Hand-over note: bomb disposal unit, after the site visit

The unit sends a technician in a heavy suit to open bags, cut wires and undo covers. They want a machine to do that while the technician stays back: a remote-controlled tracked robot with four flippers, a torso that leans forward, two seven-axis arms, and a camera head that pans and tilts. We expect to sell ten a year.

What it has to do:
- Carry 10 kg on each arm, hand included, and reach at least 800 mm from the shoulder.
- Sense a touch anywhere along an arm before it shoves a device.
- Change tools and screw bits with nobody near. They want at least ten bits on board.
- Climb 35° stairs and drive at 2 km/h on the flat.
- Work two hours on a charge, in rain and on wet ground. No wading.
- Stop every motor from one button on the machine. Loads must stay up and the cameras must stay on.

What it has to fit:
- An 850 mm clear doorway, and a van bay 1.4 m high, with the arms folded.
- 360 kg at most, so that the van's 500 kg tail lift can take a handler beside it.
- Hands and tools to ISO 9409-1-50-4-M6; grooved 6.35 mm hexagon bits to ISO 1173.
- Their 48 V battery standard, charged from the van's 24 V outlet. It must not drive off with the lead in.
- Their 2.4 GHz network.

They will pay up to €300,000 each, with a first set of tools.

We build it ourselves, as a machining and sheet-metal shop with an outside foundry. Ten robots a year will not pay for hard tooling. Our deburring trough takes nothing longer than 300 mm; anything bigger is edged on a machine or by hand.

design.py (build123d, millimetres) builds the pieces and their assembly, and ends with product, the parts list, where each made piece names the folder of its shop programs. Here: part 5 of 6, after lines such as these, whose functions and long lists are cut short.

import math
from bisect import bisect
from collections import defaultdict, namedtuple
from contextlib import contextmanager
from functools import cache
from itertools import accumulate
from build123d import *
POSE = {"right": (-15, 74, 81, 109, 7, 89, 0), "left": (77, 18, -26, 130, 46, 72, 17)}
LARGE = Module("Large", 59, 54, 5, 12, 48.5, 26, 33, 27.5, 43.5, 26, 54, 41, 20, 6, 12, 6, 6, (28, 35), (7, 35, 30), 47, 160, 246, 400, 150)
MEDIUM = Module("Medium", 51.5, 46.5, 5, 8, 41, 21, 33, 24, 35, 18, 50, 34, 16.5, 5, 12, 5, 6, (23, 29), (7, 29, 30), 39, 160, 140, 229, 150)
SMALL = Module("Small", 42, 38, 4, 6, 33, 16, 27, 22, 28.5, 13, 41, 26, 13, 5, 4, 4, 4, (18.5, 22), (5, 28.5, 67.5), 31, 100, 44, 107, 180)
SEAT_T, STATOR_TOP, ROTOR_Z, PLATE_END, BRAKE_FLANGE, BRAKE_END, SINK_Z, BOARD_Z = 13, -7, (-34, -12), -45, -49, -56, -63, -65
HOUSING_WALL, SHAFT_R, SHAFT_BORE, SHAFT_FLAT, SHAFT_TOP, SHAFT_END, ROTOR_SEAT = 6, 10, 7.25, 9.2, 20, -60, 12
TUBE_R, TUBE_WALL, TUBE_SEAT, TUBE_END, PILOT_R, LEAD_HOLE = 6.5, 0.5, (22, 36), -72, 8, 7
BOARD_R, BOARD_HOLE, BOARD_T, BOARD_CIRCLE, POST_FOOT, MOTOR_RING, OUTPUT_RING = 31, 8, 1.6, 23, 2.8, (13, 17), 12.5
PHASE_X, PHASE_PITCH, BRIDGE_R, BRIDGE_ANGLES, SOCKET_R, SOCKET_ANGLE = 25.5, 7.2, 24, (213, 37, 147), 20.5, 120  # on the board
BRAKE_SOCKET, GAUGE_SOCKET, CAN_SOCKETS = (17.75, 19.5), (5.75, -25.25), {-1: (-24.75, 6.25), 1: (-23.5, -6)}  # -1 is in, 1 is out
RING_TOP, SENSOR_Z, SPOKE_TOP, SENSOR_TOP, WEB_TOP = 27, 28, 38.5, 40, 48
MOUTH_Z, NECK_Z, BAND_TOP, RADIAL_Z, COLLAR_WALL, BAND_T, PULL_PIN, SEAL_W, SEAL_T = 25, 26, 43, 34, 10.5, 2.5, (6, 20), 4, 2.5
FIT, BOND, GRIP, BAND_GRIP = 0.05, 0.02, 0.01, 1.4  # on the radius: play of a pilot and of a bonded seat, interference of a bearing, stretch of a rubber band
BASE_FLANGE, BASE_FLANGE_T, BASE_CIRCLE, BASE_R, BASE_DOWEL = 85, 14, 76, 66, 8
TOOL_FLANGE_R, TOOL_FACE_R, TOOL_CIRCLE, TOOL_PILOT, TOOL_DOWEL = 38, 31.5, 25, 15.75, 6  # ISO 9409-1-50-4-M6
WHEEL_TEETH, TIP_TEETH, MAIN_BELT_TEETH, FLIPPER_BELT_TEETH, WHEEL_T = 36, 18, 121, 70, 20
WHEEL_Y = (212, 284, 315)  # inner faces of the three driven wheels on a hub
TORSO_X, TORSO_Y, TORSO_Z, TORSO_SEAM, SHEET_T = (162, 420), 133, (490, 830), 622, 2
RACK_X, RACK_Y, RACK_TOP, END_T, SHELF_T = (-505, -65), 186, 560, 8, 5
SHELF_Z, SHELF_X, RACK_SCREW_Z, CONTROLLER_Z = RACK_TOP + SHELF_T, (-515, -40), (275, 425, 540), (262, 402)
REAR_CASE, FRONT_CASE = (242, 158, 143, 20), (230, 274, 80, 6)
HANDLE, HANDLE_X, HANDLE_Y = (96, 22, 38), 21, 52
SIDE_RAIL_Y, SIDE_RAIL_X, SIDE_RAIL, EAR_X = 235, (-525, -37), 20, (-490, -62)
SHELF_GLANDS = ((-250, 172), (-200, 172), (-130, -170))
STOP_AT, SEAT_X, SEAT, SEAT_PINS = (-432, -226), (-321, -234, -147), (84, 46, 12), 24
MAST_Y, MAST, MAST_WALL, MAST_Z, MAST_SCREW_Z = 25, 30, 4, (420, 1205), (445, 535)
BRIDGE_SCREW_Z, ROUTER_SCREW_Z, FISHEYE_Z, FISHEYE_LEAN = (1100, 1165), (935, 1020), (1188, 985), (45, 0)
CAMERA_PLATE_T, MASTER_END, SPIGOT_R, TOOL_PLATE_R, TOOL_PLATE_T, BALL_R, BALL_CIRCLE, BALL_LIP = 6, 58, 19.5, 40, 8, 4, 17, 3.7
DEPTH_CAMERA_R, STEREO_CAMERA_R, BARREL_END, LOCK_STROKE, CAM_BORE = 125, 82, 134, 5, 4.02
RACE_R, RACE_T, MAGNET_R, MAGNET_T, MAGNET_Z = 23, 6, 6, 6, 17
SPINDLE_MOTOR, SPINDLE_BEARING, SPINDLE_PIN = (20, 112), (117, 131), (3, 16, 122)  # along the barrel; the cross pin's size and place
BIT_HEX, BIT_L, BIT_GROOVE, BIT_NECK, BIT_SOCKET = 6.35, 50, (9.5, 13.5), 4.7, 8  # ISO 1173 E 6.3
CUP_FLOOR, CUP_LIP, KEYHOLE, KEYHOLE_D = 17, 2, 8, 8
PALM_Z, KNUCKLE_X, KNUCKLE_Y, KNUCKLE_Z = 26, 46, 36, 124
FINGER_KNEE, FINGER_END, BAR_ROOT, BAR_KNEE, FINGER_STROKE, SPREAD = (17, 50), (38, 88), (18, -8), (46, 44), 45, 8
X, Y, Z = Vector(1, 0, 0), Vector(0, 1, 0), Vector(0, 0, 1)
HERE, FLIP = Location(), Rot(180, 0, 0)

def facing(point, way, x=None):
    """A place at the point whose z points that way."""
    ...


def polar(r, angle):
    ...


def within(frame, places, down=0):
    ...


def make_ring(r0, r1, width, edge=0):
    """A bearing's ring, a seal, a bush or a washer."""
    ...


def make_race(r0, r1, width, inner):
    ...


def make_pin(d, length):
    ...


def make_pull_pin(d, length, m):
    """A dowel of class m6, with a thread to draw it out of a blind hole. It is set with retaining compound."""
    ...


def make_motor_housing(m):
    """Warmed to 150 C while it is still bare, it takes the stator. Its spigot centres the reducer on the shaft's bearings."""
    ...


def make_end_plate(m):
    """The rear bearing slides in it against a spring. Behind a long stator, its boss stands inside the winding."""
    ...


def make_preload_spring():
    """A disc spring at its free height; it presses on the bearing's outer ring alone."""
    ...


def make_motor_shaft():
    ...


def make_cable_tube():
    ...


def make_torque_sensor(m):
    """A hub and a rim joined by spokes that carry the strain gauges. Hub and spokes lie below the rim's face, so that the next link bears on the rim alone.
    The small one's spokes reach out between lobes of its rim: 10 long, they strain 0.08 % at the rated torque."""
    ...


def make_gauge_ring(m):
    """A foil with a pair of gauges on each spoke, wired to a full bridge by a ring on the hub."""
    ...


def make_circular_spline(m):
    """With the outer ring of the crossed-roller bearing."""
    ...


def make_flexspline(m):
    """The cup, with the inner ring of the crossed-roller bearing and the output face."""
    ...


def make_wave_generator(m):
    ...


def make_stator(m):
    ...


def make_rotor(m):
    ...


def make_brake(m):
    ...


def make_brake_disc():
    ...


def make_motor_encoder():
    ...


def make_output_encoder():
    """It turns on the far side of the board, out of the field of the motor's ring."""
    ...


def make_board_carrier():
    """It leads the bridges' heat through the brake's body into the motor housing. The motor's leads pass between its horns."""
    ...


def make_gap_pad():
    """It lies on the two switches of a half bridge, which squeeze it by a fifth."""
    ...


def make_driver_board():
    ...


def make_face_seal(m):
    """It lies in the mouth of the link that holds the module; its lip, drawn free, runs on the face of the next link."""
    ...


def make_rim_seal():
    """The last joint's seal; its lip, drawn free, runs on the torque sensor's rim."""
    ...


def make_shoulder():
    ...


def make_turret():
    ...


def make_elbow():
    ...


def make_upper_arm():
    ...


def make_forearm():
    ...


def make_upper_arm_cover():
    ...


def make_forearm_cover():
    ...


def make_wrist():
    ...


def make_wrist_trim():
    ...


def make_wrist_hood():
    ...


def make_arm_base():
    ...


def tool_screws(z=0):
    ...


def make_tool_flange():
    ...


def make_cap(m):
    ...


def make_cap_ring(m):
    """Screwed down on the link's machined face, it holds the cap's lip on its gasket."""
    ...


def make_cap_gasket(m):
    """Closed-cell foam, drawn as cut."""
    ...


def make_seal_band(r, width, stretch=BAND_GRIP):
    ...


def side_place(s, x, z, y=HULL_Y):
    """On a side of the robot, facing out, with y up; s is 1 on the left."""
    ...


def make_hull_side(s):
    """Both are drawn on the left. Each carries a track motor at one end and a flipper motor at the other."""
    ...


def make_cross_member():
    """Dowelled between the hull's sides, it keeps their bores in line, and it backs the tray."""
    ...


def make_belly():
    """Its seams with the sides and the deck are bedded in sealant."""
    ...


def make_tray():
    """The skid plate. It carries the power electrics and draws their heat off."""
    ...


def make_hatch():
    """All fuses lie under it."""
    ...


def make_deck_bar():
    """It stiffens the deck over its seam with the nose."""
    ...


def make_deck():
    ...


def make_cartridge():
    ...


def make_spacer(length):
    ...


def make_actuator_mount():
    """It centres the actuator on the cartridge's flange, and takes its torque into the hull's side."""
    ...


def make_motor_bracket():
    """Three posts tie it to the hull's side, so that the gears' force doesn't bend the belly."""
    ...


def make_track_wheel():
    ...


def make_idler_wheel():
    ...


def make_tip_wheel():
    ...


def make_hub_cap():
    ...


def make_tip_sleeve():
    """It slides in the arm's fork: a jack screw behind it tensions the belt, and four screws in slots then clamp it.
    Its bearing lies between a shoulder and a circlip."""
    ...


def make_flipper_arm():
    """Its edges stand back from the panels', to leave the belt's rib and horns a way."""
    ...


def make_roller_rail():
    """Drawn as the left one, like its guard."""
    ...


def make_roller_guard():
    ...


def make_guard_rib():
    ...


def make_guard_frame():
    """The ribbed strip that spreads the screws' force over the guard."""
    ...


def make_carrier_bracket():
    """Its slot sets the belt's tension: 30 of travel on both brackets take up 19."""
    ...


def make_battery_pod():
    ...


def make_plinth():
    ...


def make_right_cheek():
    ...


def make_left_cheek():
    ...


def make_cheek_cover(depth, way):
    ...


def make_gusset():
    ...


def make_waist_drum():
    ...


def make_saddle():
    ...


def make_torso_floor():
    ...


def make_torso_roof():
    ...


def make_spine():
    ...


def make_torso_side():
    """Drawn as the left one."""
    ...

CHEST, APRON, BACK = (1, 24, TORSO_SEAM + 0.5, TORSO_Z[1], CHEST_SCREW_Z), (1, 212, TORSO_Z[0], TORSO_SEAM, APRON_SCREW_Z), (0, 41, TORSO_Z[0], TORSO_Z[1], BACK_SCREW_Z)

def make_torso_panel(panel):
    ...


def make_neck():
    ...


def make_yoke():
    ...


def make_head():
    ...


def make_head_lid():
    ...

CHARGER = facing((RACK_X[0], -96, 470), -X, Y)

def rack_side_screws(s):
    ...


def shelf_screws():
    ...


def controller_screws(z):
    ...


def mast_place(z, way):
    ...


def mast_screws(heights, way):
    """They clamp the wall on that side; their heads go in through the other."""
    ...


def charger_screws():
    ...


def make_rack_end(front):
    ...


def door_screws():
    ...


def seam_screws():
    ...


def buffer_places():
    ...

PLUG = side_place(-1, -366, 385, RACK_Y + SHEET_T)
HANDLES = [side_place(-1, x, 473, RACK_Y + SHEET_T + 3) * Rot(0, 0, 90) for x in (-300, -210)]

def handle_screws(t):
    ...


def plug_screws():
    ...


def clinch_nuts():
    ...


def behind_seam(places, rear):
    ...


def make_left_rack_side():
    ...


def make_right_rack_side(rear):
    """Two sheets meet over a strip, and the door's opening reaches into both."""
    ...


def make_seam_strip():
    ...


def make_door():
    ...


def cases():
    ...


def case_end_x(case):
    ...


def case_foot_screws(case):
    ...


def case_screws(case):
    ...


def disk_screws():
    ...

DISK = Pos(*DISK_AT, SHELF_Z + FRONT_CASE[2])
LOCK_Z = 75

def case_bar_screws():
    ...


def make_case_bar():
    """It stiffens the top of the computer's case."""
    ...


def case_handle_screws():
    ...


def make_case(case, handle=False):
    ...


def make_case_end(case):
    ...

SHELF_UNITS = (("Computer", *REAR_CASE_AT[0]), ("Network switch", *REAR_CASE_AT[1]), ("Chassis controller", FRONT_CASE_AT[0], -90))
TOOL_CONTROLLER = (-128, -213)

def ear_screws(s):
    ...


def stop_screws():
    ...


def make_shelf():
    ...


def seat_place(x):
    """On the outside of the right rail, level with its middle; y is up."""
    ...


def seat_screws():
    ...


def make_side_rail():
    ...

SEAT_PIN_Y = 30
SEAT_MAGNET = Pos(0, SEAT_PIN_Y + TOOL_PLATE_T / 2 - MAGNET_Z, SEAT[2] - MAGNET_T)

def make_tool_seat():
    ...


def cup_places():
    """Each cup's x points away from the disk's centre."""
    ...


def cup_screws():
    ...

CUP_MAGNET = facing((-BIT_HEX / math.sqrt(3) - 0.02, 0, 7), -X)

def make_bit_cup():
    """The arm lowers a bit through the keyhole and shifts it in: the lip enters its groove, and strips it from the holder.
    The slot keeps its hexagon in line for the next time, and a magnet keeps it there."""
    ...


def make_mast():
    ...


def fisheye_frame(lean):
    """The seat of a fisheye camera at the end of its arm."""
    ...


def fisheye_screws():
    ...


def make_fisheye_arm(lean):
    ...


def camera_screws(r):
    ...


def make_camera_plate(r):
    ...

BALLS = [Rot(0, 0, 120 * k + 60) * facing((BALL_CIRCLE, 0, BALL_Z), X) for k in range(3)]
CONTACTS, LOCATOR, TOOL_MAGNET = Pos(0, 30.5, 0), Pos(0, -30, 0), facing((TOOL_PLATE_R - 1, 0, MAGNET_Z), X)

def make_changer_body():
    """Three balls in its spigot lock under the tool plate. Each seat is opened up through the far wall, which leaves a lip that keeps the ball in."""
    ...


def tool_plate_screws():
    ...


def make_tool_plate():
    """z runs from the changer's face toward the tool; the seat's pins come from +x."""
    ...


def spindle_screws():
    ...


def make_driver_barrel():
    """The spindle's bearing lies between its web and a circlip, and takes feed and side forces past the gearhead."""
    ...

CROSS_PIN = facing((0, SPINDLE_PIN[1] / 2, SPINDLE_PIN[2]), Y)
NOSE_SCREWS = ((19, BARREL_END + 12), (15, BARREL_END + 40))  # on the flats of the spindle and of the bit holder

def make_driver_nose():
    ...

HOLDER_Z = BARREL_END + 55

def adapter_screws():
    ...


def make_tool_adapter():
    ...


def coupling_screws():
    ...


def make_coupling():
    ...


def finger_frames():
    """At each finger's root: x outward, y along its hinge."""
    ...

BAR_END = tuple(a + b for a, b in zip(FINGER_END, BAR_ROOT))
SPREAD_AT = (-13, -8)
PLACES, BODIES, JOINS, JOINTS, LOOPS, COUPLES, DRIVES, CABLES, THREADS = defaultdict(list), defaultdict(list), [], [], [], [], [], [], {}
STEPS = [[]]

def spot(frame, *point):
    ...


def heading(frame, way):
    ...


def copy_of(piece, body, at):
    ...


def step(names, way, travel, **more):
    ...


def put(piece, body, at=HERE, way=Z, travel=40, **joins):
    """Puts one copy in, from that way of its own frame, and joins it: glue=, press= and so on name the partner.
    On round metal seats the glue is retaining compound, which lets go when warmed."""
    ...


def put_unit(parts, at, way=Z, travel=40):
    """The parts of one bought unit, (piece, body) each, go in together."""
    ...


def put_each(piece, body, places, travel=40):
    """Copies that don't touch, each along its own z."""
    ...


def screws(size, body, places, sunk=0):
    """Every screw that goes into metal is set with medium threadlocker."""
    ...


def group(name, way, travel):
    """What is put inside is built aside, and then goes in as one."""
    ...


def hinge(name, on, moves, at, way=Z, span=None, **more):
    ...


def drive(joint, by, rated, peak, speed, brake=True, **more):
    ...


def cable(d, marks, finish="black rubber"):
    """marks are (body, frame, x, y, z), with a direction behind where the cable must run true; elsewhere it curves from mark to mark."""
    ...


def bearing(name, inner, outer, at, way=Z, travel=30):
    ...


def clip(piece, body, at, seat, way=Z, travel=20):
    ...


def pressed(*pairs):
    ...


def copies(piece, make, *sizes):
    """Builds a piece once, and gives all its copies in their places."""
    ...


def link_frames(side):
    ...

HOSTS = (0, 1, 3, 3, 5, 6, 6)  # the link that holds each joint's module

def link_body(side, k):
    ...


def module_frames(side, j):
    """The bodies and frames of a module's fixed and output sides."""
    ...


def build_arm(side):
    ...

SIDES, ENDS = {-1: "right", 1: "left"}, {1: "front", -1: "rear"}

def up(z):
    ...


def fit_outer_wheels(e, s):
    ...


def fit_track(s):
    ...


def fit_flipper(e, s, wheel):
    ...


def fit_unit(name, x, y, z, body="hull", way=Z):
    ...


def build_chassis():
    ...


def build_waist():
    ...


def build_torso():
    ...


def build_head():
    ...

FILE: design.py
# A tool's lead, from its contacts: its diameter and its way. The motor has two poles each way, and the screwdriver's encoder the other four
TOOL_LEAD = (2, (0, 22, 18, 0, -1, 0), (0, 8, 18, 0, -1, 0), (0, 0, 26, 0, 0, 1), (0, 0, 30, 0, 0, 1))
SPINDLE_LEAD = (4, (0, 25, 18, 0, -1, 1), (0, 17.5, 24, 0, -1, 0.5))


def fit_tool_plate(body, at, neck, lead=TOOL_LEAD):
    """What every tool carries: the red plate with its race and contacts, their lead to the motor, and a magnet in the tool's neck."""
    with group(f"{neck} plate", heading(at, -Z), 15):
        plate = put("Tool plate", body, at)
        put("Lock race", body, at, Z, 10, glue=plate)
    screws("Countersunk screw M4x16", body, [at * p * FLIP for p in tool_plate_screws()])
    put("Contact pads", body, at * CONTACTS * up(TOOL_PLATE_T - 4), -Z, 12, glue=plate)
    cable(lead[0], [(body, at * CONTACTS, 0, 0, TOOL_PLATE_T, 0, 0, 1), *((body, at, *mark) for mark in lead[1:])], "red plastic")
    return put("Magnet", body, at * TOOL_MAGNET * up(1 - MAGNET_T), Z, 10, glue=neck)


def build_tool_rack():
    for x, tool in zip(SEAT_X, ("Cutter", "Pincer", None)):
        at = seat_place(x)
        seat = put("Tool seat", "hull", at, Z, 20)
        screws("Cap screw M5x20", "hull", within(at, seat_screws(), 5), 5)
        pressed(*((pin, seat) for pin in put_each("Seat pin", "hull", [at * Pos(u, SEAT_PIN_Y, 0) for u in (-SEAT_PINS, SEAT_PINS)], 20)))
        magnet = put("Magnet", "hull", at * SEAT_MAGNET, Z, 10, glue=seat)
        if tool:  # it hangs on the pins, held by 40 N, until the arm docks and draws it off; drawn as parked
            hung = facing(spot(at, 0, SEAT_PIN_Y + TOOL_PLATE_T / 2, SEAT[2] + TOOL_PLATE_R), -Z, Y)
            with group(tool.lower(), -Y, 30):
                adapter = put("Tool adapter", "hull", hung)
                put(tool, "hull", hung, Z, 15)
                screws("Cap screw M4x16", "hull", within(hung, adapter_screws()))
                JOINS.append([fit_tool_plate("hull", hung, adapter), magnet, "magnet"])


def fit_bit_cup(at, filled):
    with group(f"cup {len(PLACES['Bit cup']) + 1}", Z, 10):
        cup = put("Bit cup", "hull", at)
        magnet = put("Small magnet", "hull", at * CUP_MAGNET, Z, 22, glue=cup)
    screws("Cap screw M4x40", "hull", within(at, cup_screws()))
    if filled:
        bit = copy_of("Bit", "hull", at * up(CUP_FLOOR + BIT_GROOVE[0]) * FLIP)
        step([bit], None, 0, path=[heading(at, KEYHOLE * X), [0, 0, BIT_L + 10]])
        JOINS.append([bit, magnet, "magnet"])


def build_rack():
    for z in CONTROLLER_Z:
        put("Arm controller", "hull", up(z), Y, 360)
        screws("Countersunk screw M5x16", "hull", controller_screws(z))
    put("Left rack side", "hull", HERE, Y, 15)
    with group("right rack side", -Y, 15):
        put("Seam strip", "hull")
        for piece, rear in (("Right rack side", True), ("Right rack panel", False)):
            with group(f"{piece.lower()} sheet", -Y, 15):
                sheet = put(piece, "hull")
                pressed(*((nut, sheet) for nut in put_each("Clinch nut", "hull", behind_seam(clinch_nuts(), rear), 6)))
        screws("Button screw M4x8", "hull", seam_screws())
    screws("Button screw M4x10", "hull", rack_side_screws(-1) + rack_side_screws(1))
    put_each("Buffer", "hull", buffer_places(), 10)
    screws("Cap screw M4x16", "hull", within(HERE, buffer_places(), -6.5), 10)
    with group("door", -Y, 15):
        put("Door", "hull")
        for at in HANDLES:
            put("Handle", "hull", at, Z, 15)
            screws("Button screw M3x8", "hull", within(at, handle_screws(3)))
    screws("Button screw M3x8", "hull", door_screws())
    put("Charge plug", "hull", PLUG, Z, 15)
    screws("Cap screw M3x20", "hull", within(PLUG, plug_screws(), 2), 2)
    put("Charger", "hull", CHARGER, Z, 15)
    screws("Button screw M4x10", "hull", within(CHARGER, charger_screws()))
    with group("shelf", Z, 30):
        shelf = put("Shelf", "hull")
        for at in SHELF_GLANDS:
            put("Shelf grommet", "hull", Pos(*at, SHELF_Z), Z, 12, snap=shelf)
        for s in SIDES:
            put("Side rail", "hull", Pos(0, s * SIDE_RAIL_Y, RACK_TOP - SIDE_RAIL / 2), -Z, 15)
            screws("Button screw M5x16", "hull", ear_screws(s))
        for case, at in cases():
            for a in (-1, 1):
                put("Rear case end" if case is REAR_CASE else "Front case end", "hull", at * Pos(a * case_end_x(case), 0, 0), Z, 15)
            screws("Countersunk screw M4x12", "hull", within(at, case_foot_screws(case)))
        put_unit([("Stop box", "hull"), ("Stop button", "hull")], Pos(*STOP_AT, SHELF_Z), Z, 15)
        screws("Button screw M4x12", "hull", within(Pos(*STOP_AT, SHELF_Z), stop_screws()))
    screws("Countersunk screw M4x12", "hull", shelf_screws())
    for unit in SHELF_UNITS:
        fit_unit(*unit, SHELF_Z)
    for case, at in cases():
        if case is REAR_CASE:
            piece = "Rear case" if at.position.Y < 0 else "Switch case"
            with group(piece.lower(), Z, 150):
                put(piece, "hull", at)
                if piece == "Switch case":
                    put("Case handle", "hull", at * Pos(HANDLE_X, HANDLE_Y, case[2]), Z, 15)
                    screws("Button screw M4x12", "hull", within(at, case_handle_screws()))
                else:
                    put("Case bar", "hull", at, -Z, 150)
                    screws("Button screw M3x8", "hull", within(at, case_bar_screws()))
                lock = at * side_place(-1, 0, LOCK_Z, case[1] / 2)
                put("Lock", "hull", lock, Z, 18)
                put("Lock nut", "hull", lock * up(-SHEET_T) * FLIP, Z, 15)
        else:
            with group("front case", Z, 90):
                put("Front case", "hull", at)
                with group("bit disk", Z, 15):
                    put("Bit disk", "hull", DISK)
                    for k, cup in enumerate(within(DISK, cup_places())):
                        fit_bit_cup(cup, k > 0)  # the first one's bit is in the screwdriver
                screws("Button screw M5x12", "hull", within(DISK, disk_screws()))
        screws("Button screw M4x10", "hull", within(at, case_screws(case)))
    fit_unit("Tool controller", *TOOL_CONTROLLER, SHELF_Z)
    build_tool_rack()


def build_mast():
    with group("mast", -X, 30):
        put("Mast", "hull")
        for piece, way, heights in (("Net bridge", -1, BRIDGE_SCREW_Z), ("Radio", 1, ROUTER_SCREW_Z)):
            put_unit([(piece, "hull"), *([("Radio pack", "hull")] if way > 0 else [])], mast_place(0, way), Z, 15)
            screws("Button screw M4x12", "hull", mast_screws(heights, way), MAST)
        for piece, z, way, lean in zip(("Upper fisheye arm", "Lower fisheye arm"), FISHEYE_Z, (1, -1), FISHEYE_LEAN):
            at = mast_place(z, way)
            with group(piece.lower(), way * X, 15):
                put(piece, "hull", at)
                put("Fisheye camera", "hull", at * fisheye_frame(lean), Z, 15)
                screws("Button screw M4x10", "hull", [at * fisheye_frame(lean) * up(-4) * FLIP])
            screws("Button screw M4x8", "hull", within(at, fisheye_screws()))
    screws("Cap screw M6x10", "hull", mast_screws(MAST_SCREW_Z, 1), MAST)


def fit_camera(name, r, body, at):
    with group(name.lower(), heading(at, Z), 18):
        put(name + " plate", body, at)
        put(name, body, at * Pos(-r, 0, CAMERA_PLATE_T), Z, 15)
        screws("Button screw M3x10", body, within(at, camera_screws(r)))

def build_screwdriver():
    body, at = "right flange", link_frames("right")[7]
    tool = at * up(MASTER_END)
    fit_camera("Depth camera", DEPTH_CAMERA_R, body, at)
    with group("changer", heading(at, Z), 22):
        changer = put("Changer body", body, at)
        balls = [put("Lock ball", body, at * p, -Z, 45) for p in BALLS]  # they give way inward once the cam is back, and free the tool
        case, rod = put_unit([("Lock actuator", body), ("Lock rod", "tool lock")], at, -Z, 70)
        cam = put("Lock cam", "tool lock", at, Z, 20, glue=rod)
        put("Pilot ring", body, at * up(-5), -Z, 12, glue=changer)
        put("Locating pin", body, at * LOCATOR * up(MASTER_END - 10), Z, 15, glue=changer)
        put("Spring contacts", body, at * CONTACTS * up(MASTER_END - 10), Z, 15, glue=changer)
    screws("Cap screw M6x30", body, within(at, tool_screws(20)), 55)
    with group("screwdriver", heading(at, Z), 25):
        barrel = put("Driver barrel", body, tool)
        with group("spindle motor", heading(tool, -Z), 130):
            motor, shaft = put_unit([("Spindle motor", body), ("Spindle shaft", "spindle")], tool)
            put("Cross pin", "spindle", tool * CROSS_PIN * up(-SPINDLE_PIN[1]), Z, 20, press=shaft)
        screws("Button screw M3x10", body, within(tool, spindle_screws(), 2), BARREL_END - SPINDLE_BEARING[0])
        rings = bearing(3003, "spindle", body, tool * up(SPINDLE_BEARING[0]), Z, 20)
        clip("Bore circlip", body, tool * up(SPINDLE_BEARING[1]), barrel, Z, 10)
        pressed((rings[0], put("Spindle", "spindle", tool, Z, 20)), (rings[1], barrel))
        put("Driver nose", "spindle", tool, Z, 25)
        holder = put("Bit holder", "spindle", tool * up(HOLDER_Z), Z, 30)
        put("Bit", "spindle", tool * up(HOLDER_Z), Z, 12, magnet=holder)
        put_each("Set screw", "spindle", [tool * facing((13, 0, z), X) for _, z in NOSE_SCREWS], 20)
        fit_tool_plate(body, tool, barrel, SPINDLE_LEAD)
    STEPS[-1][-1]["aside"] = {**{ball: heading(at * p, -1.6 * Z) for ball, p in zip(balls, BALLS)}, cam: heading(at, -LOCK_STROKE * Z), rod: heading(at, -LOCK_STROKE * Z)}
    JOINS.append([case, changer, "glue"])
    JOINTS.append({"name": "tool lock", "type": "slide", "on": body, "moves": "tool lock", "at": spot(at, 0, 0, 40), "axis": heading(at, -Z), "range": [0, LOCK_STROKE]})
    drive("tool lock", (case, rod), 100, 200, 10)
    hinge("screwdriver", body, "spindle", tool * up(sum(SPINDLE_BEARING) / 2))
    drive("screwdriver", (motor, shaft), 1.2, 3, 1200, False)


def build_gripper():
    body, at = "left flange", link_frames("left")[7]
    fit_camera("Stereo camera", STEREO_CAMERA_R, body, at)
    with group("coupling", heading(at, Z), 22):
        coupling = put("Gripper coupling", body, at)
        put("Pilot ring", body, at * up(-5), -Z, 12, glue=coupling)
    screws("Cap screw M6x20", body, within(at, tool_screws(12)), 14)
    parts, roots = [copy_of("Palm", body, at)], within(at, finger_frames())
    for k, root in enumerate(roots):
        finger, base = f"finger {k + 1}", f"scissor {k}" if k else body
        knuckle, link = copy_of("Knuckle", base, root), copy_of("Finger", finger, root)
        parts += [knuckle, link, copy_of("Finger bar", finger + " bar", root), copy_of("Fingertip", finger + " tip", root)]
        if k:
            parts.append(copy_of(("Spread lever", "Spread fork")[k - 1], base, root))
            hinge(base, body, base, root, X * (-1) ** k, (-SPREAD, SPREAD) if k == 1 else None)
        if k == 1:
            drive(base, (parts[0], knuckle), 2, 4, 40)
        hinge(finger, base, finger, root, -Y, (0, FINGER_STROKE))
        hinge(finger + " bar", base, finger + " bar", root * Pos(BAR_ROOT[0], 0, BAR_ROOT[1]), -Y)
        hinge(finger + " tip", finger, finger + " tip", root * Pos(FINGER_END[0], 0, FINGER_END[1]), Y)
        LOOPS.append({"between": [finger + " bar", finger + " tip"], "at": spot(root, BAR_END[0], 0, BAR_END[1]), "axis": heading(root, Y)})
        drive(finger, (knuckle, link), 4, 8, 60)
    LOOPS.append({"between": ["scissor 2", "scissor 1"], "type": "slot", "at": spot(roots[1], SPREAD_AT[0] - 1.5, KNUCKLE_Y, SPREAD_AT[1]), "axis": heading(roots[1], X), "along": heading(roots[1], Y)})
    step(parts, heading(at, Z), 20)
    screws("Countersunk screw M4x16", body, within(at, coupling_screws()))


def build():
    build_chassis()
    build_waist()
    build_torso()
    for side in POSE:
        build_arm(side)
    build_screwdriver()
    build_gripper()
    build_head()
    build_rack()
    build_mast()
    for s in SIDES:
        fit_track(s)
        for e in ENDS:
            fit_flipper(e, s, fit_outer_wheels(e, s))
    lay_cables()


# ---------------------------------------------------------------- cables
# The bus from board to board, by link: its middle line, between the modules' tubes and plugs
BUS = (
    (0, (-62, 0, 40, 1, 0, 0), (-40, 8, 42)),
    (1, (0, 0, -130, 0, 0, 1), (0, 3, -98), (0, 46, -65), (-4, 73, -45), (-26, 73, -39), (-57, 72, 0)),
    (2, (0, -41, 0, 0, -1, 0), (0, -64, 32), (0, -54, 74), (0, -37, 77), (0, -11, 86), (0, 0, 120, 0, 0, 1)),
    (3, (-22, 12, 285), (0, 38, 395), (15, 51, 448), (27.5, 72.5, 475)),
    (4, (0, -40, 0, 0, -1, 0), (-14, -63, 19), (-52, -52, 50), (-46, -29, 64), (-52, -3, 91), (-53, 0, 118, 0, 0, 1)),
    (5, (-28, 22, 213), (0, 20, 216), (-11, -4, 226), (-17, -37, 252), (-21, -81, 318), (-17, -87, 421), (-14, -80, 447), (-12, -50, 455, 0, 1, 0)),
    (6, (-30, 47, -15), (-36, 38, -17), (-81, 23, -29), (-103, 17, -32)),
)
# Its cores: 2.5 mm2 in PTFE for each pole, and a screened CAN pair; their place at the plug, and in the bundle
CORES = ((2.3, "red", -1, (-1.3, -0.8, 0)), (2.3, "black", 1, (1.3, -0.8, 0)), (2.4, "grey", 0, (0, 1.5, 0)))
PLUG_Z, LOOP_Z, LOOP_R, PLUG_PITCH = BOARD_Z - BOARD_T - 2.6, TUBE_END - 8.5, 9.5, 5
# Diameter, colour and route: runs of (body, points), a point with its direction where the cable must run true
LOOM = (
    # the packs' leads, 16 mm2: plus to the fuse, minus to the distributor's bar
    (8, "red", ("hull", (-17, -182, 176, 0, 1, 0), (-19, -160, 176, 0, 1, 0), (-25, -60, 160), (-22, -25, 100, 0, 0, -1), (-22, -25, 74, 0, 0, -1))),
    (8, "black", ("hull", (-7, -182, 176, 0, 1, 0), (-8, -160, 176, 0, 1, 0), (-14, -109, 125, 0, 0, -1), (-14, -109, 112, 0, 0, -1))),
    (8, "red", ("hull", (-17, 182, 176, 0, -1, 0), (-17, 160, 176, 0, -1, 0), (-12, 30, 150), (-12, -25, 100, 0, 0, -1), (-12, -25, 74, 0, 0, -1))),
    (8, "black", ("hull", (-7, 182, 176, 0, -1, 0), (-7, 160, 176, 0, -1, 0), (-8, -45, 182), (-5, -101, 125, 0, 0, -1), (-5, -101, 112, 0, 0, -1))),
    # fuse to main switch, and back to the distributor, 35 mm2
    (11, "red", ("hull", (18, -25, 74, 0, 0, 1), (18, -25, 130, 0, 0, 1), (-60, 15, 208), (-320, 84, 222), (-440, 94, 219), (-489, 94, 212, -1, 0, 0))),
    (11, "red", ("hull", (-489, 76, 212, 1, 0, 0), (-430, 70, 218), (-300, 10, 218), (-95, -90, 195), (-43, -109, 125, 0, 0, -1), (-43, -109, 112, 0, 0, -1))),
    # distributor to the rear, the waist's and the front driver: 2 x 10 mm2, and 2 x 2.5 for the waist
    (12, "black", ("hull", (-32, -101, 112, 0, 0, 1), (-45, -60, 195), (-100, 70, 170), (-114, 120, 95, 0, 0, -1), (-114, 120, 82, 0, 0, -1))),
    (8, "black", ("hull", (6, -101, 112, 0, 0, 1), (4, -62, 205), (-28, 0, 200), (-33, 70, 150), (-35, 120, 95, 0, 0, -1), (-35, 120, 82, 0, 0, -1))),
    (12, "black", ("hull", (31, -101, 112, 0, 0, 1), (56, -62, 180), (100, 70, 170), (114, 120, 95, 0, 0, -1), (114, 120, 82, 0, 0, -1))),
    # distributor to the 24 V, the 12 V and the drive converter
    (7, "black", ("hull", (44, -109, 112, 0, 0, 1), (70, -85, 155), (110, -10, 125), (112, 0, 84, 0, 0, -1))),
    (6, "black", ("hull", (-44, -99, 112, 0, 0, 1), (-70, -75, 148), (-120, -20, 120), (-125, -10, 74, 0, 0, -1))),
    (6, "black", ("hull", (-33, -111, 112, 0, 0, 1), (-60, -135, 150), (-105, -128, 125), (-112, -120, 78, 0, 0, -1))),
    # their outputs to the fuse block, 4 and 2.5 mm2
    (7, "black", ("hull", (130, 0, 84, 0, 0, 1), (127, -28, 114), (124, -55, 84, 0, 0, -1), (124, -55, 70, 0, 0, -1))),
    (6, "black", ("hull", (-165, -10, 74, 0, 0, 1), (-130, -35, 118), (-60, -52, 122), (60, -52, 118), (106, -58, 95), (108, -60, 70, 0, 0, -1))),
    (6, "black", ("hull", (-150, -120, 78, 0, 0, 1), (-125, -148, 118), (-60, -158, 122), (60, -158, 122), (105, -145, 98), (108, -140, 70, 0, 0, -1))),
    # its fused branches, and the contactor's coil, to the terminal block
    (10, "black", ("hull", (124, -75, 70, 0, 0, 1), (126, -68, 120), (100, 10, 150), (40, 45, 135), (-70, 47, 125), (-112, 51, 72, 0, 0, -1))),
    (4, "grey", ("hull", (-23, -100, 112, 0, 0, 1), (-50, -50, 140), (-115, 35, 110), (-122, 51, 72, 0, 0, -1))),
    # CAN and enable, from the terminal block along the three drivers
    (5, "grey", ("hull", (-156, 51, 72, 0, 0, 1), (-156, 85, 112), (-156, 120, 82, 0, 0, -1))),
    (5, "grey", ("hull", (-145, 120, 82, 0, 0, 1), (-115, 145, 118), (-45, 145, 118), (-15, 120, 82, 0, 0, -1))),
    (5, "grey", ("hull", (0, 120, 82, 0, 0, 1), (30, 145, 118), (105, 145, 118), (135, 120, 82, 0, 0, -1))),
    # hybrid cables to the motors: right track, front flippers, left track, rear flippers, waist
    (12, "black", ("hull", (185, 120, 82, 0, 0, 1), (185, 120, 92, 0, 0, 1), (228, 120, 135, 1, 0, 0), (243, 120, 135, 1, 0, 0))),
    (12, "black", ("hull", (160, 120, 82, 0, 0, 1), (175, 105, 150), (250, 60, 205), (330, 25, 212), (370, 20, 182, 1, 0, -1))),
    (12, "black", ("hull", (-175, 120, 82, 0, 0, 1), (-172, 85, 148), (-170, -15, 150), (-243, -70, 130, -1, 0, 0))),
    (12, "black", ("hull", (-131, 120, 82, 0, 0, 1), (-145, 95, 165), (-250, -5, 190), (-330, -20, 205), (-370, -20, 182, -1, 0, -1))),
    (12, "black", ("hull", (25, 120, 82, 0, 0, 1), (70, 145, 160), (130, 174, 232, 0, 0, 1), (130, 174, 256, 0, 0, 1), (138, 130, 305), (190, 0, 298), (250, -60, 292), (306, -70, 292, 1, 0, 0))),
    # distributor to arm controllers, 2 x 6 mm2
    (12, "black", ("hull", (18, -109, 112, 0, 0, 1), (26, -70, 175), (20, 20, 182), (10, 52, 232, 0, 0, 1), (10, 52, 275, 0, 0, 1), (-37, 55, 322, -1, 0, 0), (-72, 55, 322, -1, 0, 0))),
    # controller to controller: 48 V, enable and Ethernet
    (9, "black", ("hull", (-72, -55, 322, 1, 0, 0), (-35, -58, 340), (-21, -60, 392), (-35, -58, 444), (-72, -55, 462, -1, 0, 0))),
    # Ethernet from the switch to the arm controllers
    (5, "#2f5fb0", ("hull", (-317, 132, 589, 1, 0, 0), (-280, 132, 589, 1, 0, 0), (-70, 120, 575), (-25, 100, 560), (-12, 70, 500), (-45, 55, 462, -1, 0, 0), (-72, 55, 462, -1, 0, 0))),
    # supply harness, from the terminal block to the switch, which also feeds the bridge
    (8, "black", ("hull", (-188, 51, 72, 0, 0, 1), (-205, 80, 165), (-265, 160, 188), (-290, 174, 232, 0, 0, 1), (-290, 174, 258, 0, 0, 1), (-272, 174, 400), (-250, 172, 540, 0, 0, 1),
     (-250, 172, 570, 0, 0, 1), (-240, 150, 604), (-252, 120, 602), (-290, 112, 589, -1, 0, 0), (-317, 112, 589, -1, 0, 0))),
    # control harness, from the terminal block to the chassis controller: CAN, enable, the contactor's coil and the low-voltage rails
    (8, "black", ("hull", (-177, 51, 72, 0, 0, 1), (-190, 85, 178), (-235, 160, 198), (-250, 174, 236, 0, 0, 1), (-250, 174, 258, 0, 0, 1), (-226, 174, 400), (-200, 172, 540, 0, 0, 1),
     (-200, 172, 566, 0, 0, 1), (-160, 160, 602), (-50, 115, 590), (-5, 40, 589), (-45, -15, 589, -1, 0, 0), (-62, -15, 589, -1, 0, 0), (-110, -44, 589, 0, -1, 0))),
    # the computer's supply, 2 x 2.5 mm2 from the fuse block
    (8, "black", ("hull", (124, -138, 70, 0, 0, 1), (120, -146, 125), (70, -158, 200), (-20, -152, 214), (-130, -160, 200), (-164, -171, 204), (-180, -174, 234, 0, 0, 1), (-180, -174, 258, 0, 0, 1),
     (-160, -174, 400), (-132.5, -170, 540, 0, 0, 1), (-132.5, -170, 568, 0, 0, 1), (-162, -160, 608), (-216, -132, 605), (-254, -125, 589, -1, 0, 0), (-317, -125, 589, -1, 0, 0))),
    # the nose camera's USB lead to the computer
    (5, "grey", ("hull", (509, 0, 198, -1, 0, 0), (480, -20, 218), (400, -75, 234), (280, -135, 236), (120, -172, 226), (-20, -174, 222), (-100, -174, 206), (-130, -174, 212), (-140, -174, 234, 0, 0, 1),
     (-140, -174, 258, 0, 0, 1), (-130, -174, 400), (-126, -170, 540, 0, 0, 1), (-126, -170, 572, 0, 0, 1), (-140, -150, 610), (-205, -122, 608), (-254, -118, 589, -1, 0, 0), (-317, -118, 589, -1, 0, 0))),
    # lamps, from the fuse block
    (5, "black", ("hull", (124, -122, 70, 0, 0, 1), (135, -112, 130), (190, -85, 200), (300, -108, 220), (460, -110, 218), (488, -140, 188), (511, -147, 178, 1, 0, 0))),
    # from lamp to lamp
    (3, "black", ("hull", (510, -142, 178, -1, 1, 0), (500, -114, 178), (510, -86, 178, 1, 1, 0))),
    (3, "black", ("hull", (510, -76, 178, -1, 1, 0), (500, 0, 172), (510, 76, 178, 1, 1, 0))),
    (3, "black", ("hull", (510, 86, 178, -1, 1, 0), (500, 114, 178), (510, 142, 178, 1, 1, 0))),
    # switch to computer
    (6, "black", ("hull", (-469, 126, 589, -1, 0, 0), (-500, 126, 589, -1, 0, 0), (-545, 95, 600), (-562, 25, 600), (-545, -70, 598), (-500, -109, 589, 1, 0, 0),
     (-469, -109, 589, 1, 0, 0))),
    # computer to chassis controller
    (6, "black", ("hull", (-317, -111, 589, 1, 0, 0), (-216, -111, 589, 1, 0, 0))),
    # USB 3 from the right and the left junction box to the computer, a port each
    (6, "#2f5fb0", ("torso", (329, -76, 524, -1, 0, 0), (250, -80, 574), (208, -64, 562), (188, -53, 515, 0, 0, -1), (188, -53, 470, 0, 0, -1)),
     ("hull", (166, -58, 375), (135, -78, 300), (70, -92, 278), (18, -92, 350), (18, -98, 530), (-30, -104, 589, -1, 0, 0), (-56, -104, 589, -1, 0, 0), (-100, -106, 606), (-205, -106, 606),
      (-254, -104, 589, -1, 0, 0), (-317, -104, 589, -1, 0, 0))),
    (6, "#2f5fb0", ("torso", (329, 76, 524, -1, 0, 0), (255, 70, 532), (214, 38, 546), (190, 44, 515, 0, 0, -1), (190, 44, 470, 0, 0, -1)),
     ("hull", (168, 34, 375), (135, 5, 295), (72, -30, 275), (28, -62, 350), (26, -88, 552), (-24, -97, 596, -1, 0, 0), (-56, -97, 594, -1, 0, 0), (-98, -97, 610), (-205, -97, 610),
      (-254, -97, 589, -1, 0, 0), (-317, -97, 589, -1, 0, 0))),
    # stop button
    (4, "red", ("hull", (-440, -261, 580, 0, -1, 0), (-452, -284, 560), (-492, -265, 520), (-500, -235, 440), (-478, -205, 425), (-456, -199, 481), (-408, -202, 540),
     (-250, -200, 550, 1, 0, 0), (-70, -200, 550, 1, 0, 0), (-25, -185, 560), (-10, -110, 589), (-45, -85, 589, -1, 0, 0), (-94, -85, 589, -1, 0, 0))),
    # the charge plug's pilot loop, from the charger to the chassis controller's safety relay
    (4, "grey", ("hull", (-535, -30, 543, 0, 0, 1), (-524, -22, 572), (-480, -12, 578), (-331, -10, 576), (-268, -10, 589, 1, 0, 0), (-250, -10, 589, 1, 0, 0), (-228, -22, 589), (-209, -44, 589, 0, -1, 0))),
    # charge lead, with that loop
    (7, "red", ("hull", (-372, -197, 410, 0, 0, 1), (-373, -198, 435), (-385, -214, 500), (-420, -215, 519), (-469, -218, 502), (-531, -203, 475), (-535, -184, 470, 0, 1, 0))),
    # chassis controller to tool controller: CAN and switched 24 V
    (5, "black", ("hull", (-94, -120, 589, 1, 0, 0), (-45, -120, 589, 1, 0, 0), (-12, -162, 592), (-45, -203, 590, -1, 0, 0), (-101, -203, 590, -1, 0, 0))),
    # tool controller to the torso's junction box, eight cores for motor, encoder and lock, and the coupling in that lead
    (5, "red", ("hull", (-101, -218, 590, 1, 0, 0), (-45, -220, 592), (-22, -215, 545), (-25, -215, 480), (-16, -210, 425, 1, 0, -4), (-4, -210, 377, 1, 0, -4), (40, -188, 315), (115, -150, 275),
     (155, -95, 320), (178, -62, 400)), ("torso", (200, -41, 470, 0, 0, 1), (200, -41, 515, 0, 0, 1), (240, -50, 548), (329, -58, 514, 1, 0, 0))),
    (15, "#b5b7ba", ("hull", (-16, -210, 425, 1, 0, -4), (-4, -210, 377, 1, 0, -4))),
    # bridge
    (5, "black", ("hull", (-575, 25, 1029, 0, 0, -1), (-565, 62, 966), (-530, 46, 850), (-520, 47, 740), (-536, 80, 630), (-520, 114, 592), (-500, 117, 589, 1, 0, 0),
     (-469, 117, 589, 1, 0, 0))),
    # upper fisheye, to the computer
    (4, "black", ("hull", (-456, 44, 1236, 0, 1, 0), (-472, 68, 1206), (-506, 54, 1158), (-510, 52, 1050), (-512, 46, 850), (-513, 45, 745), (-537, 44, 675), (-542, -20, 625),
     (-520, -80, 596), (-498, -96, 589, 1, 0, 0), (-469, -96, 589, 1, 0, 0))),
    # lower fisheye, to the computer
    (4, "black", ("hull", (-612, 44, 985, 0, 1, 0), (-584, 69, 980), (-545, 49, 936), (-526, 53, 850), (-527, 53, 740), (-546, 45, 675), (-548, -22, 626), (-526, -85, 599),
     (-498, -102, 589, 1, 0, 0), (-469, -102, 589, 1, 0, 0))),
    # radio
    (4, "red", ("hull", (-492, 25, 914, 0, 0, -1), (-496, 20, 860), (-499, 16, 740), (-495, 6, 640), (-450, 0, 580), (-331, 0, 576), (-268, 0, 589, 1, 0, 0), (-250, 0, 589, 1, 0, 0),
     (-226, -17, 589), (-200, -44, 589, 0, -1, 0))),
    # right arm
    (8, "black", ("hull", (-72, 0, 322, 1, 0, 0), (-25, -5, 305), (10, -45, 272), (40, -115, 263), (110, -130, 264), (150, -88, 295), (182, -57, 370)), ("torso", (204, -54, 470, 0, 0, 1),
     (204, -54, 515, 0, 0, 1), (240, -50, 570), (295, -46, 630, 0, 0, 1), (295, -46, 653, 0, 0, 1))),
    # left arm
    (8, "black", ("hull", (-72, 0, 462, 1, 0, 0), (-20, 10, 452), (40, 30, 330), (120, 45, 275), (180, 50, 350)), ("torso", (204, 54, 470, 0, 0, 1), (204, 54, 515, 0, 0, 1),
     (241, 50, 571), (295, 46, 630, 0, 0, 1), (295, 46, 653, 0, 0, 1))),
    # torso trunk, from the chassis controller: the fused rails, and the gripper's and the head servos' buses
    (10, "black", ("hull", (-94, -51, 589, 1, 0, 0), (-40, -51, 589, 1, 0, 0), (17, -55, 540), (10, -70, 350), (70, -75, 268), (140, -60, 290), (172, -44, 370)), ("torso",
     (190, -41, 470, 0, 0, 1), (190, -41, 515, 0, 0, 1), (222, -58, 562), (248, -67, 563), (329, -70, 514, 1, 0, 0))),
    # the same, on to the left junction box
    (6, "black", ("torso", (375, -44, 514, 0, 1, 0), (375, 44, 514, 0, 1, 0))),
    # LiDAR: 12 V and Ethernet
    (5, "black", ("torso", (351, -18, 580, -1, 0, 0), (290, -35, 585), (215, -80, 620), (196, -78, 690), (192, -71, 733), (171, -70, 752, -1, 0, 0), (135, -70, 752, -1, 0, 0),
     (108, -70, 728), (114, -68, 688), (149, -60, 660), (154, -54, 560), (155, -54, 473), (183, -60, 471), (196, -62, 500, 0, 0, 1), (240, -85, 535), (329, -82, 514, 1, 0, 0))),
    # head cameras; this lead and the tilt servo's have a loop for the whole pan
    (6, "black", ("head", (379, -20, 1030, -1, 0, 0), (352, -10, 1024), (341, 0, 998, 0, 0, -1), (336, 1, 979)), ("yoke", (300, 8, 968)), ("torso", (255, 30, 1005), (205, 40, 985), (218, 28, 940),
     (250, 22, 895, 0, 0, -1), (250, 22, 886, 0, 0, -1), (245, 22, 828, 0, 0, -1), (208, 43, 781), (194, 71, 700), (215, 80, 600), (290, 72, 545), (329, 70, 516, 1, 0, 0))),
    # second head camera
    (3, "black", ("head", (380, 30, 1042, -1, 0, 0), (366, 16, 1042, 0, -1, 0), (366, -16, 1042, 0, -1, 0), (380, -30, 1042, 1, 0, 0))),
    # tilt servo, chained to the pan servo
    (3, "black", ("yoke", (321, -60, 930, -1, 0, 0), (275, -62, 950)), ("torso", (240, -45, 1000), (200, -8, 988), (220, 10, 938), (250, 16, 895, 0, 0, -1), (250, 16, 886, 0, 0, -1),
     (262, 0, 866),
     (285, -8, 866, 1, 0, 0))),
    # pan servo
    (3, "black", ("torso", (285, 8, 868, -1, 0, 0), (258, 13, 858), (247, 15, 828, 0, 0, -1), (210, 36, 781), (196, 63, 700), (217, 73, 600), (290, 65, 545), (329, 62, 516, 1, 0, 0))),
    # charger to its fuse, whose holder passes its minus on to the distributor's bar
    (8, "black", ("hull", (-505, -165, 470, 1, 0, 0), (-492, -165, 470, 1, 0, 0), (-470, -168, 467), (-400, -173, 440), (-305, -174, 320), (-290, -174, 258, 0, 0, -1), (-290, -174, 228, 0, 0, -1),
     (-256, -160, 185), (-130, -70, 165), (-50, -5, 135), (-12, 3, 95, 0, 0, -1), (-12, 3, 72, 0, 0, -1))),
    # from that fuse: plus to the packs' side of the main switch, at the 125 A fuse, and minus to the bar
    (4, "red", ("hull", (10, 5, 72, 0, 0, 1), (7, -11, 90), (4, -27, 74, 0, 0, -1))),
    (4, "black", ("hull", (0, 3, 72, 0, 0, 1), (-3, -8, 110), (-14, -70, 138), (-24, -109, 128), (-24, -111, 112, 0, 0, -1))),
)
# Two cables run outside each arm, from a junction box: their common way, then the USB lead's end at the camera, and the power lead's at the changer or gripper.
# They hang in loops between their tapes: 800 to 850 over J1 to J3, about 450 over J4 and J5, and 600 over J6 and J7, which is more than the ends of the ranges take
HAND_CABLES = {
    "right": ((("torso", (385, -70, 533, 0, 0, 1), (340, -85, 580), (240, -92, 615), (208, -99, 681), (216, -123, 735)), (1, (7, 105, -111), (8, 108, -46), (-28, 104, 60), (-61, 82, 53), (-28, 33, 73)),
               (2, (-67, 22, 76)), (3, (-11, 70, 142), (-24, 57, 242), (-26, 57, 334), (-14, 74, 398), (-5, 135, 445), (45, 208, 500)), (4, (-30, 205, 50), (-22, 108, 72)),
               (5, (49, 45, 127), (64, 14, 188), (55, -20, 245), (22, -44, 300), (-23, -44, 338), (-48, -70, 372), (-41, -113, 412), (13, -122, 453)),
               (6, (21, -82, 73), (-13, -16, 79), (-40, 30, 80), (-83, 60, 84))),
              (7, (-63, 23, -17), (-84, 32, -46), (-125, 73, -5), (-125, 46, 18, 0, -1, 0)),
              (7, (-58, 40, -12), (-75, 70, 10), (-40, 92, 34), (0, 62, 34, 0, -1, 0), (0, 39, 34, 0, -1, 0))),
    "left": ((("torso", (385, 70, 533, 0, 0, 1), (340, 85, 580), (239, 92, 614), (212, 99, 677), (218, 121, 736), (246, 165, 825), (335, 215, 852)), (1, (155, -30, -45), (165, -10, 38)),
              (2, (104, 5, 96)), (3, (62, 50, 160), (35, 62, 242), (0, 60, 334), (2, 78, 385), (12, 135, 432), (55, 208, 490), (150, 205, 500), (182, 112, 455)),
              (5, (20, 66, 130), (-20, 58, 189), (-50, 10, 245), (-50, -50, 300), (-50, -80, 372), (-50, -111, 410), (-25, -121, 450), (25, -118, 475)), (6, (-10, -75, 62), (-90, -62, 61))),
             (7, (-60, -45, -46), (-110, -10, -110), (-110, 70, -90), (-88, 93, -5), (-82, 63, 17, 0, -1, 0)),
             (7, (-56, -38, -36), (-58, 28, -18), (-26, 81, 8), (-6, 96, 44), (0, 71, 60, 0, -1, 0))),
}


def marks(side, runs, shift=(0, 0, 0)):
    frames = side and link_frames(side)
    return [(link_body(side, on), frames[on], *(v + s for v, s in zip(p, shift)), *p[3:]) if isinstance(on, int) else (on, HERE, *p) for on, *points in runs for p in points]


def into_tube(socket, spot_angle):
    """Marks from an upright signal socket over into the cable tube, in a module's frame."""
    (x, y), (u, v) = (socket[0], -socket[1]), polar(3.5, spot_angle)
    return [(x, y, PLUG_Z - 2, 0, 0, -1), ((x + u) / 2, (y + v) / 2, LOOP_Z - 0.5, u - x, v - y, 0), (u, v, TUBE_END, 0, 0, 1)]


def lay_module_leads(m, host, at, mate, out):
    for k, colour in zip((-1, 0, 1), ("yellow", "green", "blue")):  # the three phases, 2.5 mm2 in PTFE
        x, y = m.lead + (-0.75 if k else 1.5), 1.3 * k
        run = [(x, y, STATOR_TOP - m.stack, 0, 0, -1), (x, y, BRAKE_END + 1, 0, 0, -1), (PHASE_X, k * PHASE_PITCH, BOARD_Z, 0, k, -1)]
        cable(2.3, [(host, at, *mark) for mark in run], colour + " plastic")
    x, y = BRAKE_SOCKET
    run = [(23, -7, BRAKE_END, 0, 0, -1), (30, -8.5, SINK_Z), (29.8, -11, PLUG_Z + 2), (24, -14, LOOP_Z + 4.5), (x, -y, PLUG_Z - 2, 0, 0, 1)]
    cable(1.4, [(host, at, *mark) for mark in run], "white plastic")
    u, v = polar(3.5, 75)
    rise = [(mate, out, *mark) for mark in ((u, v, SENSOR_TOP + 1, 0, 0, 1), (*polar(m.slots[0] / 2 + 1, 75), SENSOR_TOP + 6.5), (*polar(m.slots[0] - 0.7, 75), SPOKE_TOP + 1.4))]
    cable(1.6, [(host, at, *mark) for mark in into_tube(GAUGE_SOCKET, 75)] + rise, "white plastic")


def from_board(side, j, way, core):
    """A core's marks, from its socket on a board (way: -1 in, 1 out) to the link's room, or round into the cable tube if the link lies beyond it."""
    host, at, _, _ = module_frames(side, j)
    through = (HOSTS[j] == j) == (way > 0)
    if not core:
        run, (dx, dy) = into_tube(CAN_SOCKETS[way], 180), polar(8.5, way * 280)
        return [(host, at, *mark) for mark in (run if through else [run[0], (run[0][0] + dx, run[0][1] + dy, LOOP_Z + 0.8, dx, dy, 0)])]
    u, r = SOCKET_R + core * PLUG_PITCH / 2, LOOP_R + core * PLUG_PITCH / 2
    run = [(u, 4 * way, PLUG_Z, 0, way, 0), (u, 12 * way, PLUG_Z, 0, way, 0)]
    if through:
        run += [(u - r, (13 + r) * way, TUBE_END - 2.5, -3, 0, -2), (u - 2 * r, 8.5 * way, LOOP_Z, 0, -way, 0), (u - 2 * r, 0, TUBE_END, 0, 0, 1)]
    return [(host, at * Rot(0, 0, way * SOCKET_ANGLE), *mark) for mark in run]


def backward(run):
    return [(*mark[:5], *(-v for v in mark[5:])) for mark in run[::-1]]


def lay_cables():
    for side in POSE:
        for j, run in enumerate(BUS):
            for d, colour, core, shift in CORES:
                leaves = from_board(side, j - 1, 1, core) if j else []
                cable(d, leaves + marks(side, [run], shift) + backward(from_board(side, j, -1, core)), colour + " plastic")
        common, *ends = HAND_CABLES[side]
        for end, shift in zip(ends, (-1.8, 1.8)):
            cable(5, marks(side, common, (shift, shift, 0)) + marks(side, [end]))
    for d, colour, *runs in LOOM:
        cable(d, marks(None, runs), colour + " rubber")


GRASP = {"waist": 20, "left J1": 30, "left J2": 14, "left J3": 25, "left J4": -16, "left J5": -30, "left J6": -42, "left J7": 50, "finger 1": 25, "finger 2": 25, "finger 3": 25, "scissor 1": 6}


def made(name, material, finish, **more):
    return name, {"folder": name.lower().replace(" ", "_"), "material": material, "finish": finish, **more}


def bought(name, what, finish=None, grams=None, **more):
    return name, {"bought": what, **({"finish": finish, "grams": grams} if finish else {}), **({"threads": THREADS[name]} if THREADS[name] else {}), **more}


if __name__ == "__main__":
    build()
    assembly = Compound(children=[
        *copies("Shoulder", make_shoulder),  # Shoulder
        *copies("Turret", make_turret),  # Turret
        *copies("Upper arm", make_upper_arm),  # Upper arm
        *copies("Elbow", make_elbow),  # Elbow
        *copies("Forearm", make_forearm),  # Forearm
        *copies("Wrist", make_wrist),  # Wrist
        *copies("Arm base", make_arm_base),  # Arm base
        *copies("Tool flange", make_tool_flange),  # Tool flange
        *copies("Upper arm cover", make_upper_arm_cover),  # Upper arm cover
        *copies("Forearm cover", make_forearm_cover),  # Forearm cover
        *copies("Wrist trim", make_wrist_trim),  # Wrist trim
        *copies("Wrist hood", make_wrist_hood),  # Wrist hood
        *copies("Motor shaft", make_motor_shaft),  # Motor shaft
        *copies("Cable tube", make_cable_tube),  # Cable tube
        *copies("Board carrier", make_board_carrier),  # Board carrier
        *copies("Driver board", make_driver_board),  # Driver board
        *copies("Large motor housing", make_motor_housing, LARGE),  # Large motor housing
        *copies("Large end plate", make_end_plate, LARGE),  # Large end plate
        *copies("Large torque sensor", make_torque_sensor, LARGE),  # Large torque sensor
        *copies("Large cap", make_cap, LARGE),  # Large cap
        *copies("Large cap ring", make_cap_ring, LARGE),  # Large cap ring
        *copies("Large cap gasket", make_cap_gasket, LARGE),  # Large cap gasket
        *copies("Large circular spline", make_circular_spline, LARGE),  # Large circular spline
        *copies("Large flexspline", make_flexspline, LARGE),  # Large flexspline
        *copies("Large wave generator", make_wave_generator, LARGE),  # Large wave generator
        *copies("Large stator", make_stator, LARGE),  # Large stator
        *copies("Large rotor", make_rotor, LARGE),  # Large rotor
        *copies("Large brake", make_brake, LARGE),  # Large brake
        *copies("Large brake disc", make_brake_disc),  # Large brake disc
        *copies("Large dowel", make_pin, LARGE.hub_bolt, 12),  # Large dowel
        *copies("Large gauge ring", make_gauge_ring, LARGE),  # Large gauge ring
        *copies("Large face seal", make_face_seal, LARGE),  # Large face seal
        *copies("Medium motor housing", make_motor_housing, MEDIUM),  # Medium motor housing
        *copies("Medium end plate", make_end_plate, MEDIUM),  # Medium end plate
        *copies("Medium torque sensor", make_torque_sensor, MEDIUM),  # Medium torque sensor
        *copies("Medium cap", make_cap, MEDIUM),  # Medium cap
        *copies("Medium cap ring", make_cap_ring, MEDIUM),  # Medium cap ring
        *copies("Medium cap gasket", make_cap_gasket, MEDIUM),  # Medium cap gasket
        *copies("Medium circular spline", make_circular_spline, MEDIUM),  # Medium circular spline
        *copies("Medium flexspline", make_flexspline, MEDIUM),  # Medium flexspline
        *copies("Medium wave generator", make_wave_generator, MEDIUM),  # Medium wave generator
        *copies("Medium stator", make_stator, MEDIUM),  # Medium stator
        *copies("Medium rotor", make_rotor, MEDIUM),  # Medium rotor
        *copies("Medium brake", make_brake, MEDIUM),  # Medium brake
        *copies("Medium brake disc", make_brake_disc),  # Medium brake disc
        *copies("Medium dowel", make_pin, MEDIUM.hub_bolt, 12),  # Medium dowel
        *copies("Medium gauge ring", make_gauge_ring, MEDIUM),  # Medium gauge ring
        *copies("Medium face seal", make_face_seal, MEDIUM),  # Medium face seal
        *copies("Small motor housing", make_motor_housing, SMALL),  # Small motor housing
        *copies("Small end plate", make_end_plate, SMALL),  # Small end plate
        *copies("Small torque sensor", make_torque_sensor, SMALL),  # Small torque sensor
        *copies("Small cap", make_cap, SMALL),  # Small cap
        *copies("Small cap ring", make_cap_ring, SMALL),  # Small cap ring
        *copies("Small cap gasket", make_cap_gasket, SMALL),  # Small cap gasket
        *copies("Small circular spline", make_circular_spline, SMALL),  # Small circular spline
        *copies("Small flexspline", make_flexspline, SMALL),  # Small flexspline
        *copies("Small wave generator", make_wave_generator, SMALL),  # Small wave generator
        *copies("Small stator", make_stator, SMALL),  # Small stator
        *copies("Small rotor", make_rotor, SMALL),  # Small rotor
        *copies("Small brake", make_brake, SMALL),  # Small brake
        *copies("Small brake disc", make_brake_disc),  # Small brake disc
        *copies("Small dowel", make_pin, SMALL.hub_bolt, 12),  # Small dowel
        *copies("Small gauge ring", make_gauge_ring, SMALL),  # Small gauge ring
        *copies("Small face seal", make_face_seal, SMALL),  # Small face seal
        *copies("Rim seal", make_rim_seal),  # Rim seal
        *copies("Motor encoder ring", make_motor_encoder),  # Motor encoder ring
        *copies("Output encoder ring", make_output_encoder),  # Output encoder ring
        *copies("Lead sleeve", make_ring, 2.7, LEAD_HOLE / 2 - BOND, 10),  # Lead sleeve
        *copies("Cable guide", make_ring, TUBE_R - TUBE_WALL, PILOT_R, 10, 0.8),  # Cable guide
        *copies("Tube bush", make_ring, TUBE_R + 0.03, BOARD_HOLE - FIT, 4, 0.3),  # Tube bush
        *copies("Gap pad", make_gap_pad),  # Gap pad
        *copies("Preload spring", make_preload_spring),  # Preload spring
        *copies("Pull dowel", make_pull_pin, *PULL_PIN, 4),  # Pull dowel
        *copies("Base dowel", make_pin, BASE_DOWEL, 32),  # Base dowel
        *copies("Boss dowel", make_pin, 8, 14),  # Boss dowel
        *copies("Drum dowel", make_pin, 6, 20),  # Drum dowel
        *copies("Flange dowel", make_pin, TOOL_DOWEL, 20),  # Flange dowel
        *copies("Pilot ring", make_ring, 13, TOOL_PILOT - 0.03, 17, 0.5),  # Pilot ring
        *copies("Shaft seal", make_ring, SHAFT_R + 0.02, 14, 4),  # Shaft seal
        *copies("Bearing 6804 inner ring", make_race, 10, 11.9, 7, True),  # Bearing 6804 inner ring
        *copies("Bearing 6804 outer ring", make_race, 12.15, 16, 7, False),  # Bearing 6804 outer ring
        *copies("J1 seal band", make_seal_band, LARGE.sensor + COLLAR_WALL, BAND_TOP - NECK_Z),  # J1 seal band
        *copies("J3 seal band", make_seal_band, MEDIUM.sensor + COLLAR_WALL, BAND_TOP - NECK_Z),  # J3 seal band

        *copies("J5 seal band", make_seal_band, SMALL.sensor + COLLAR_WALL, BAND_TOP - NECK_Z),  # J5 seal band
        *copies("J7 seal band", make_seal_band, SMALL.flange + 4.5, 19, -FIT),  # J7 seal band
        *copies("Right hull side", make_hull_side, -1),  # Right hull side
        *copies("Left hull side", make_hull_side, 1),  # Left hull side
        *copies("Tray", make_tray),  # Tray
        *copies("Cross member", make_cross_member),  # Cross member
        *copies("Belly", make_belly),  # Belly
        *copies("Deck", make_deck),  # Deck
        *copies("Deck bar", make_deck_bar),  # Deck bar
        *copies("Hatch", make_hatch),  # Hatch
        *copies("Cartridge", make_cartridge),  # Cartridge
        *copies("Motor bracket", make_motor_bracket),  # Motor bracket
        *copies("Track wheel", make_track_wheel),  # Track wheel
        *copies("Idler wheel", make_idler_wheel),  # Idler wheel
        *copies("Tip wheel", make_tip_wheel),  # Tip wheel
        *copies("Hub cap", make_hub_cap),  # Hub cap
        *copies("Flipper arm", make_flipper_arm),  # Flipper arm
        *copies("Tip sleeve", make_tip_sleeve),  # Tip sleeve
        *copies("Roller rail", make_roller_rail),  # Roller rail
        *copies("Roller guard", make_roller_guard),  # Roller guard
        *copies("Guard frame", make_guard_frame),  # Guard frame
        *copies("Guard rib", make_guard_rib),  # Guard rib
        *copies("Carrier bracket", make_carrier_bracket),  # Carrier bracket
        *copies("Long spacer", make_spacer, WHEEL_Y[1] - WHEEL_Y[0] - WHEEL_T),  # Long spacer
        *copies("Short spacer", make_spacer, WHEEL_Y[2] - WHEEL_Y[1] - WHEEL_T),  # Short spacer
        *copies("Battery pod", make_battery_pod),  # Battery pod
        *copies("Plinth", make_plinth),  # Plinth
        *copies("Right cheek", make_right_cheek),  # Right cheek
        *copies("Left cheek", make_left_cheek),  # Left cheek
        *copies("Cheek cover", make_cheek_cover, 15, -1),  # Cheek cover
        *copies("Gear cover", make_cheek_cover, 20, 1),  # Gear cover
        *copies("Gusset", make_gusset),  # Gusset
        *copies("Waist drum", make_waist_drum),  # Waist drum
        *copies("Saddle", make_saddle),  # Saddle
        *copies("Torso floor", make_torso_floor),  # Torso floor
        *copies("Torso roof", make_torso_roof),  # Torso roof
        *copies("Chest panel", make_torso_panel, CHEST),  # Chest panel
        *copies("Apron panel", make_torso_panel, APRON),  # Apron panel
        *copies("Back panel", make_torso_panel, BACK),  # Back panel
        *copies("Neck", make_neck),  # Neck
        *copies("Yoke", make_yoke),  # Yoke
        *copies("Head", make_head),  # Head
        *copies("Head lid", make_head_lid),  # Head lid
        *copies("Rack front", make_rack_end, 1),  # Rack front
        *copies("Rack back", make_rack_end, 0),  # Rack back
        *copies("Right rack side", make_right_rack_side, True),  # Right rack side
        *copies("Right rack panel", make_right_rack_side, False),  # Right rack panel
        *copies("Left rack side", make_left_rack_side),  # Left rack side
        *copies("Seam strip", make_seam_strip),  # Seam strip
        *copies("Door", make_door),  # Door
        *copies("Shelf", make_shelf),  # Shelf
        *copies("Side rail", make_side_rail),  # Side rail
        *copies("Rear case", make_case, REAR_CASE),  # Rear case
        *copies("Case bar", make_case_bar),  # Case bar
        *copies("Switch case", make_case, REAR_CASE, True),  # Switch case
        *copies("Front case", make_case, FRONT_CASE),  # Front case
        *copies("Rear case end", make_case_end, REAR_CASE),  # Rear case end
        *copies("Front case end", make_case_end, FRONT_CASE),  # Front case end
        *copies("Mast", make_mast),  # Mast
        *copies("Upper fisheye arm", make_fisheye_arm, FISHEYE_LEAN[0]),  # Upper fisheye arm
        *copies("Lower fisheye arm", make_fisheye_arm, FISHEYE_LEAN[1]),  # Lower fisheye arm
        *copies("Depth camera plate", make_camera_plate, DEPTH_CAMERA_R),  # Depth camera plate
        *copies("Stereo camera plate", make_camera_plate, STEREO_CAMERA_R),  # Stereo camera plate
        *copies("Changer body", make_changer_body),  # Changer body
        *copies("Driver barrel", make_driver_barrel),  # Driver barrel
        *copies("Tool adapter", make_tool_adapter),  # Tool adapter
        *copies("Tool seat", make_tool_seat),  # Tool seat
        *copies("Bit cup", make_bit_cup),  # Bit cup
        *copies("Tool plate", make_tool_plate),  # Tool plate
        *copies("Driver nose", make_driver_nose),  # Driver nose
        *copies("Spine", make_spine),  # Spine
        *copies("Torso side", make_torso_side),  # Torso side
        *copies("Gripper coupling", make_coupling),  # Gripper coupling
        *copies("Actuator mount", make_actuator_mount),  # Actuator mount
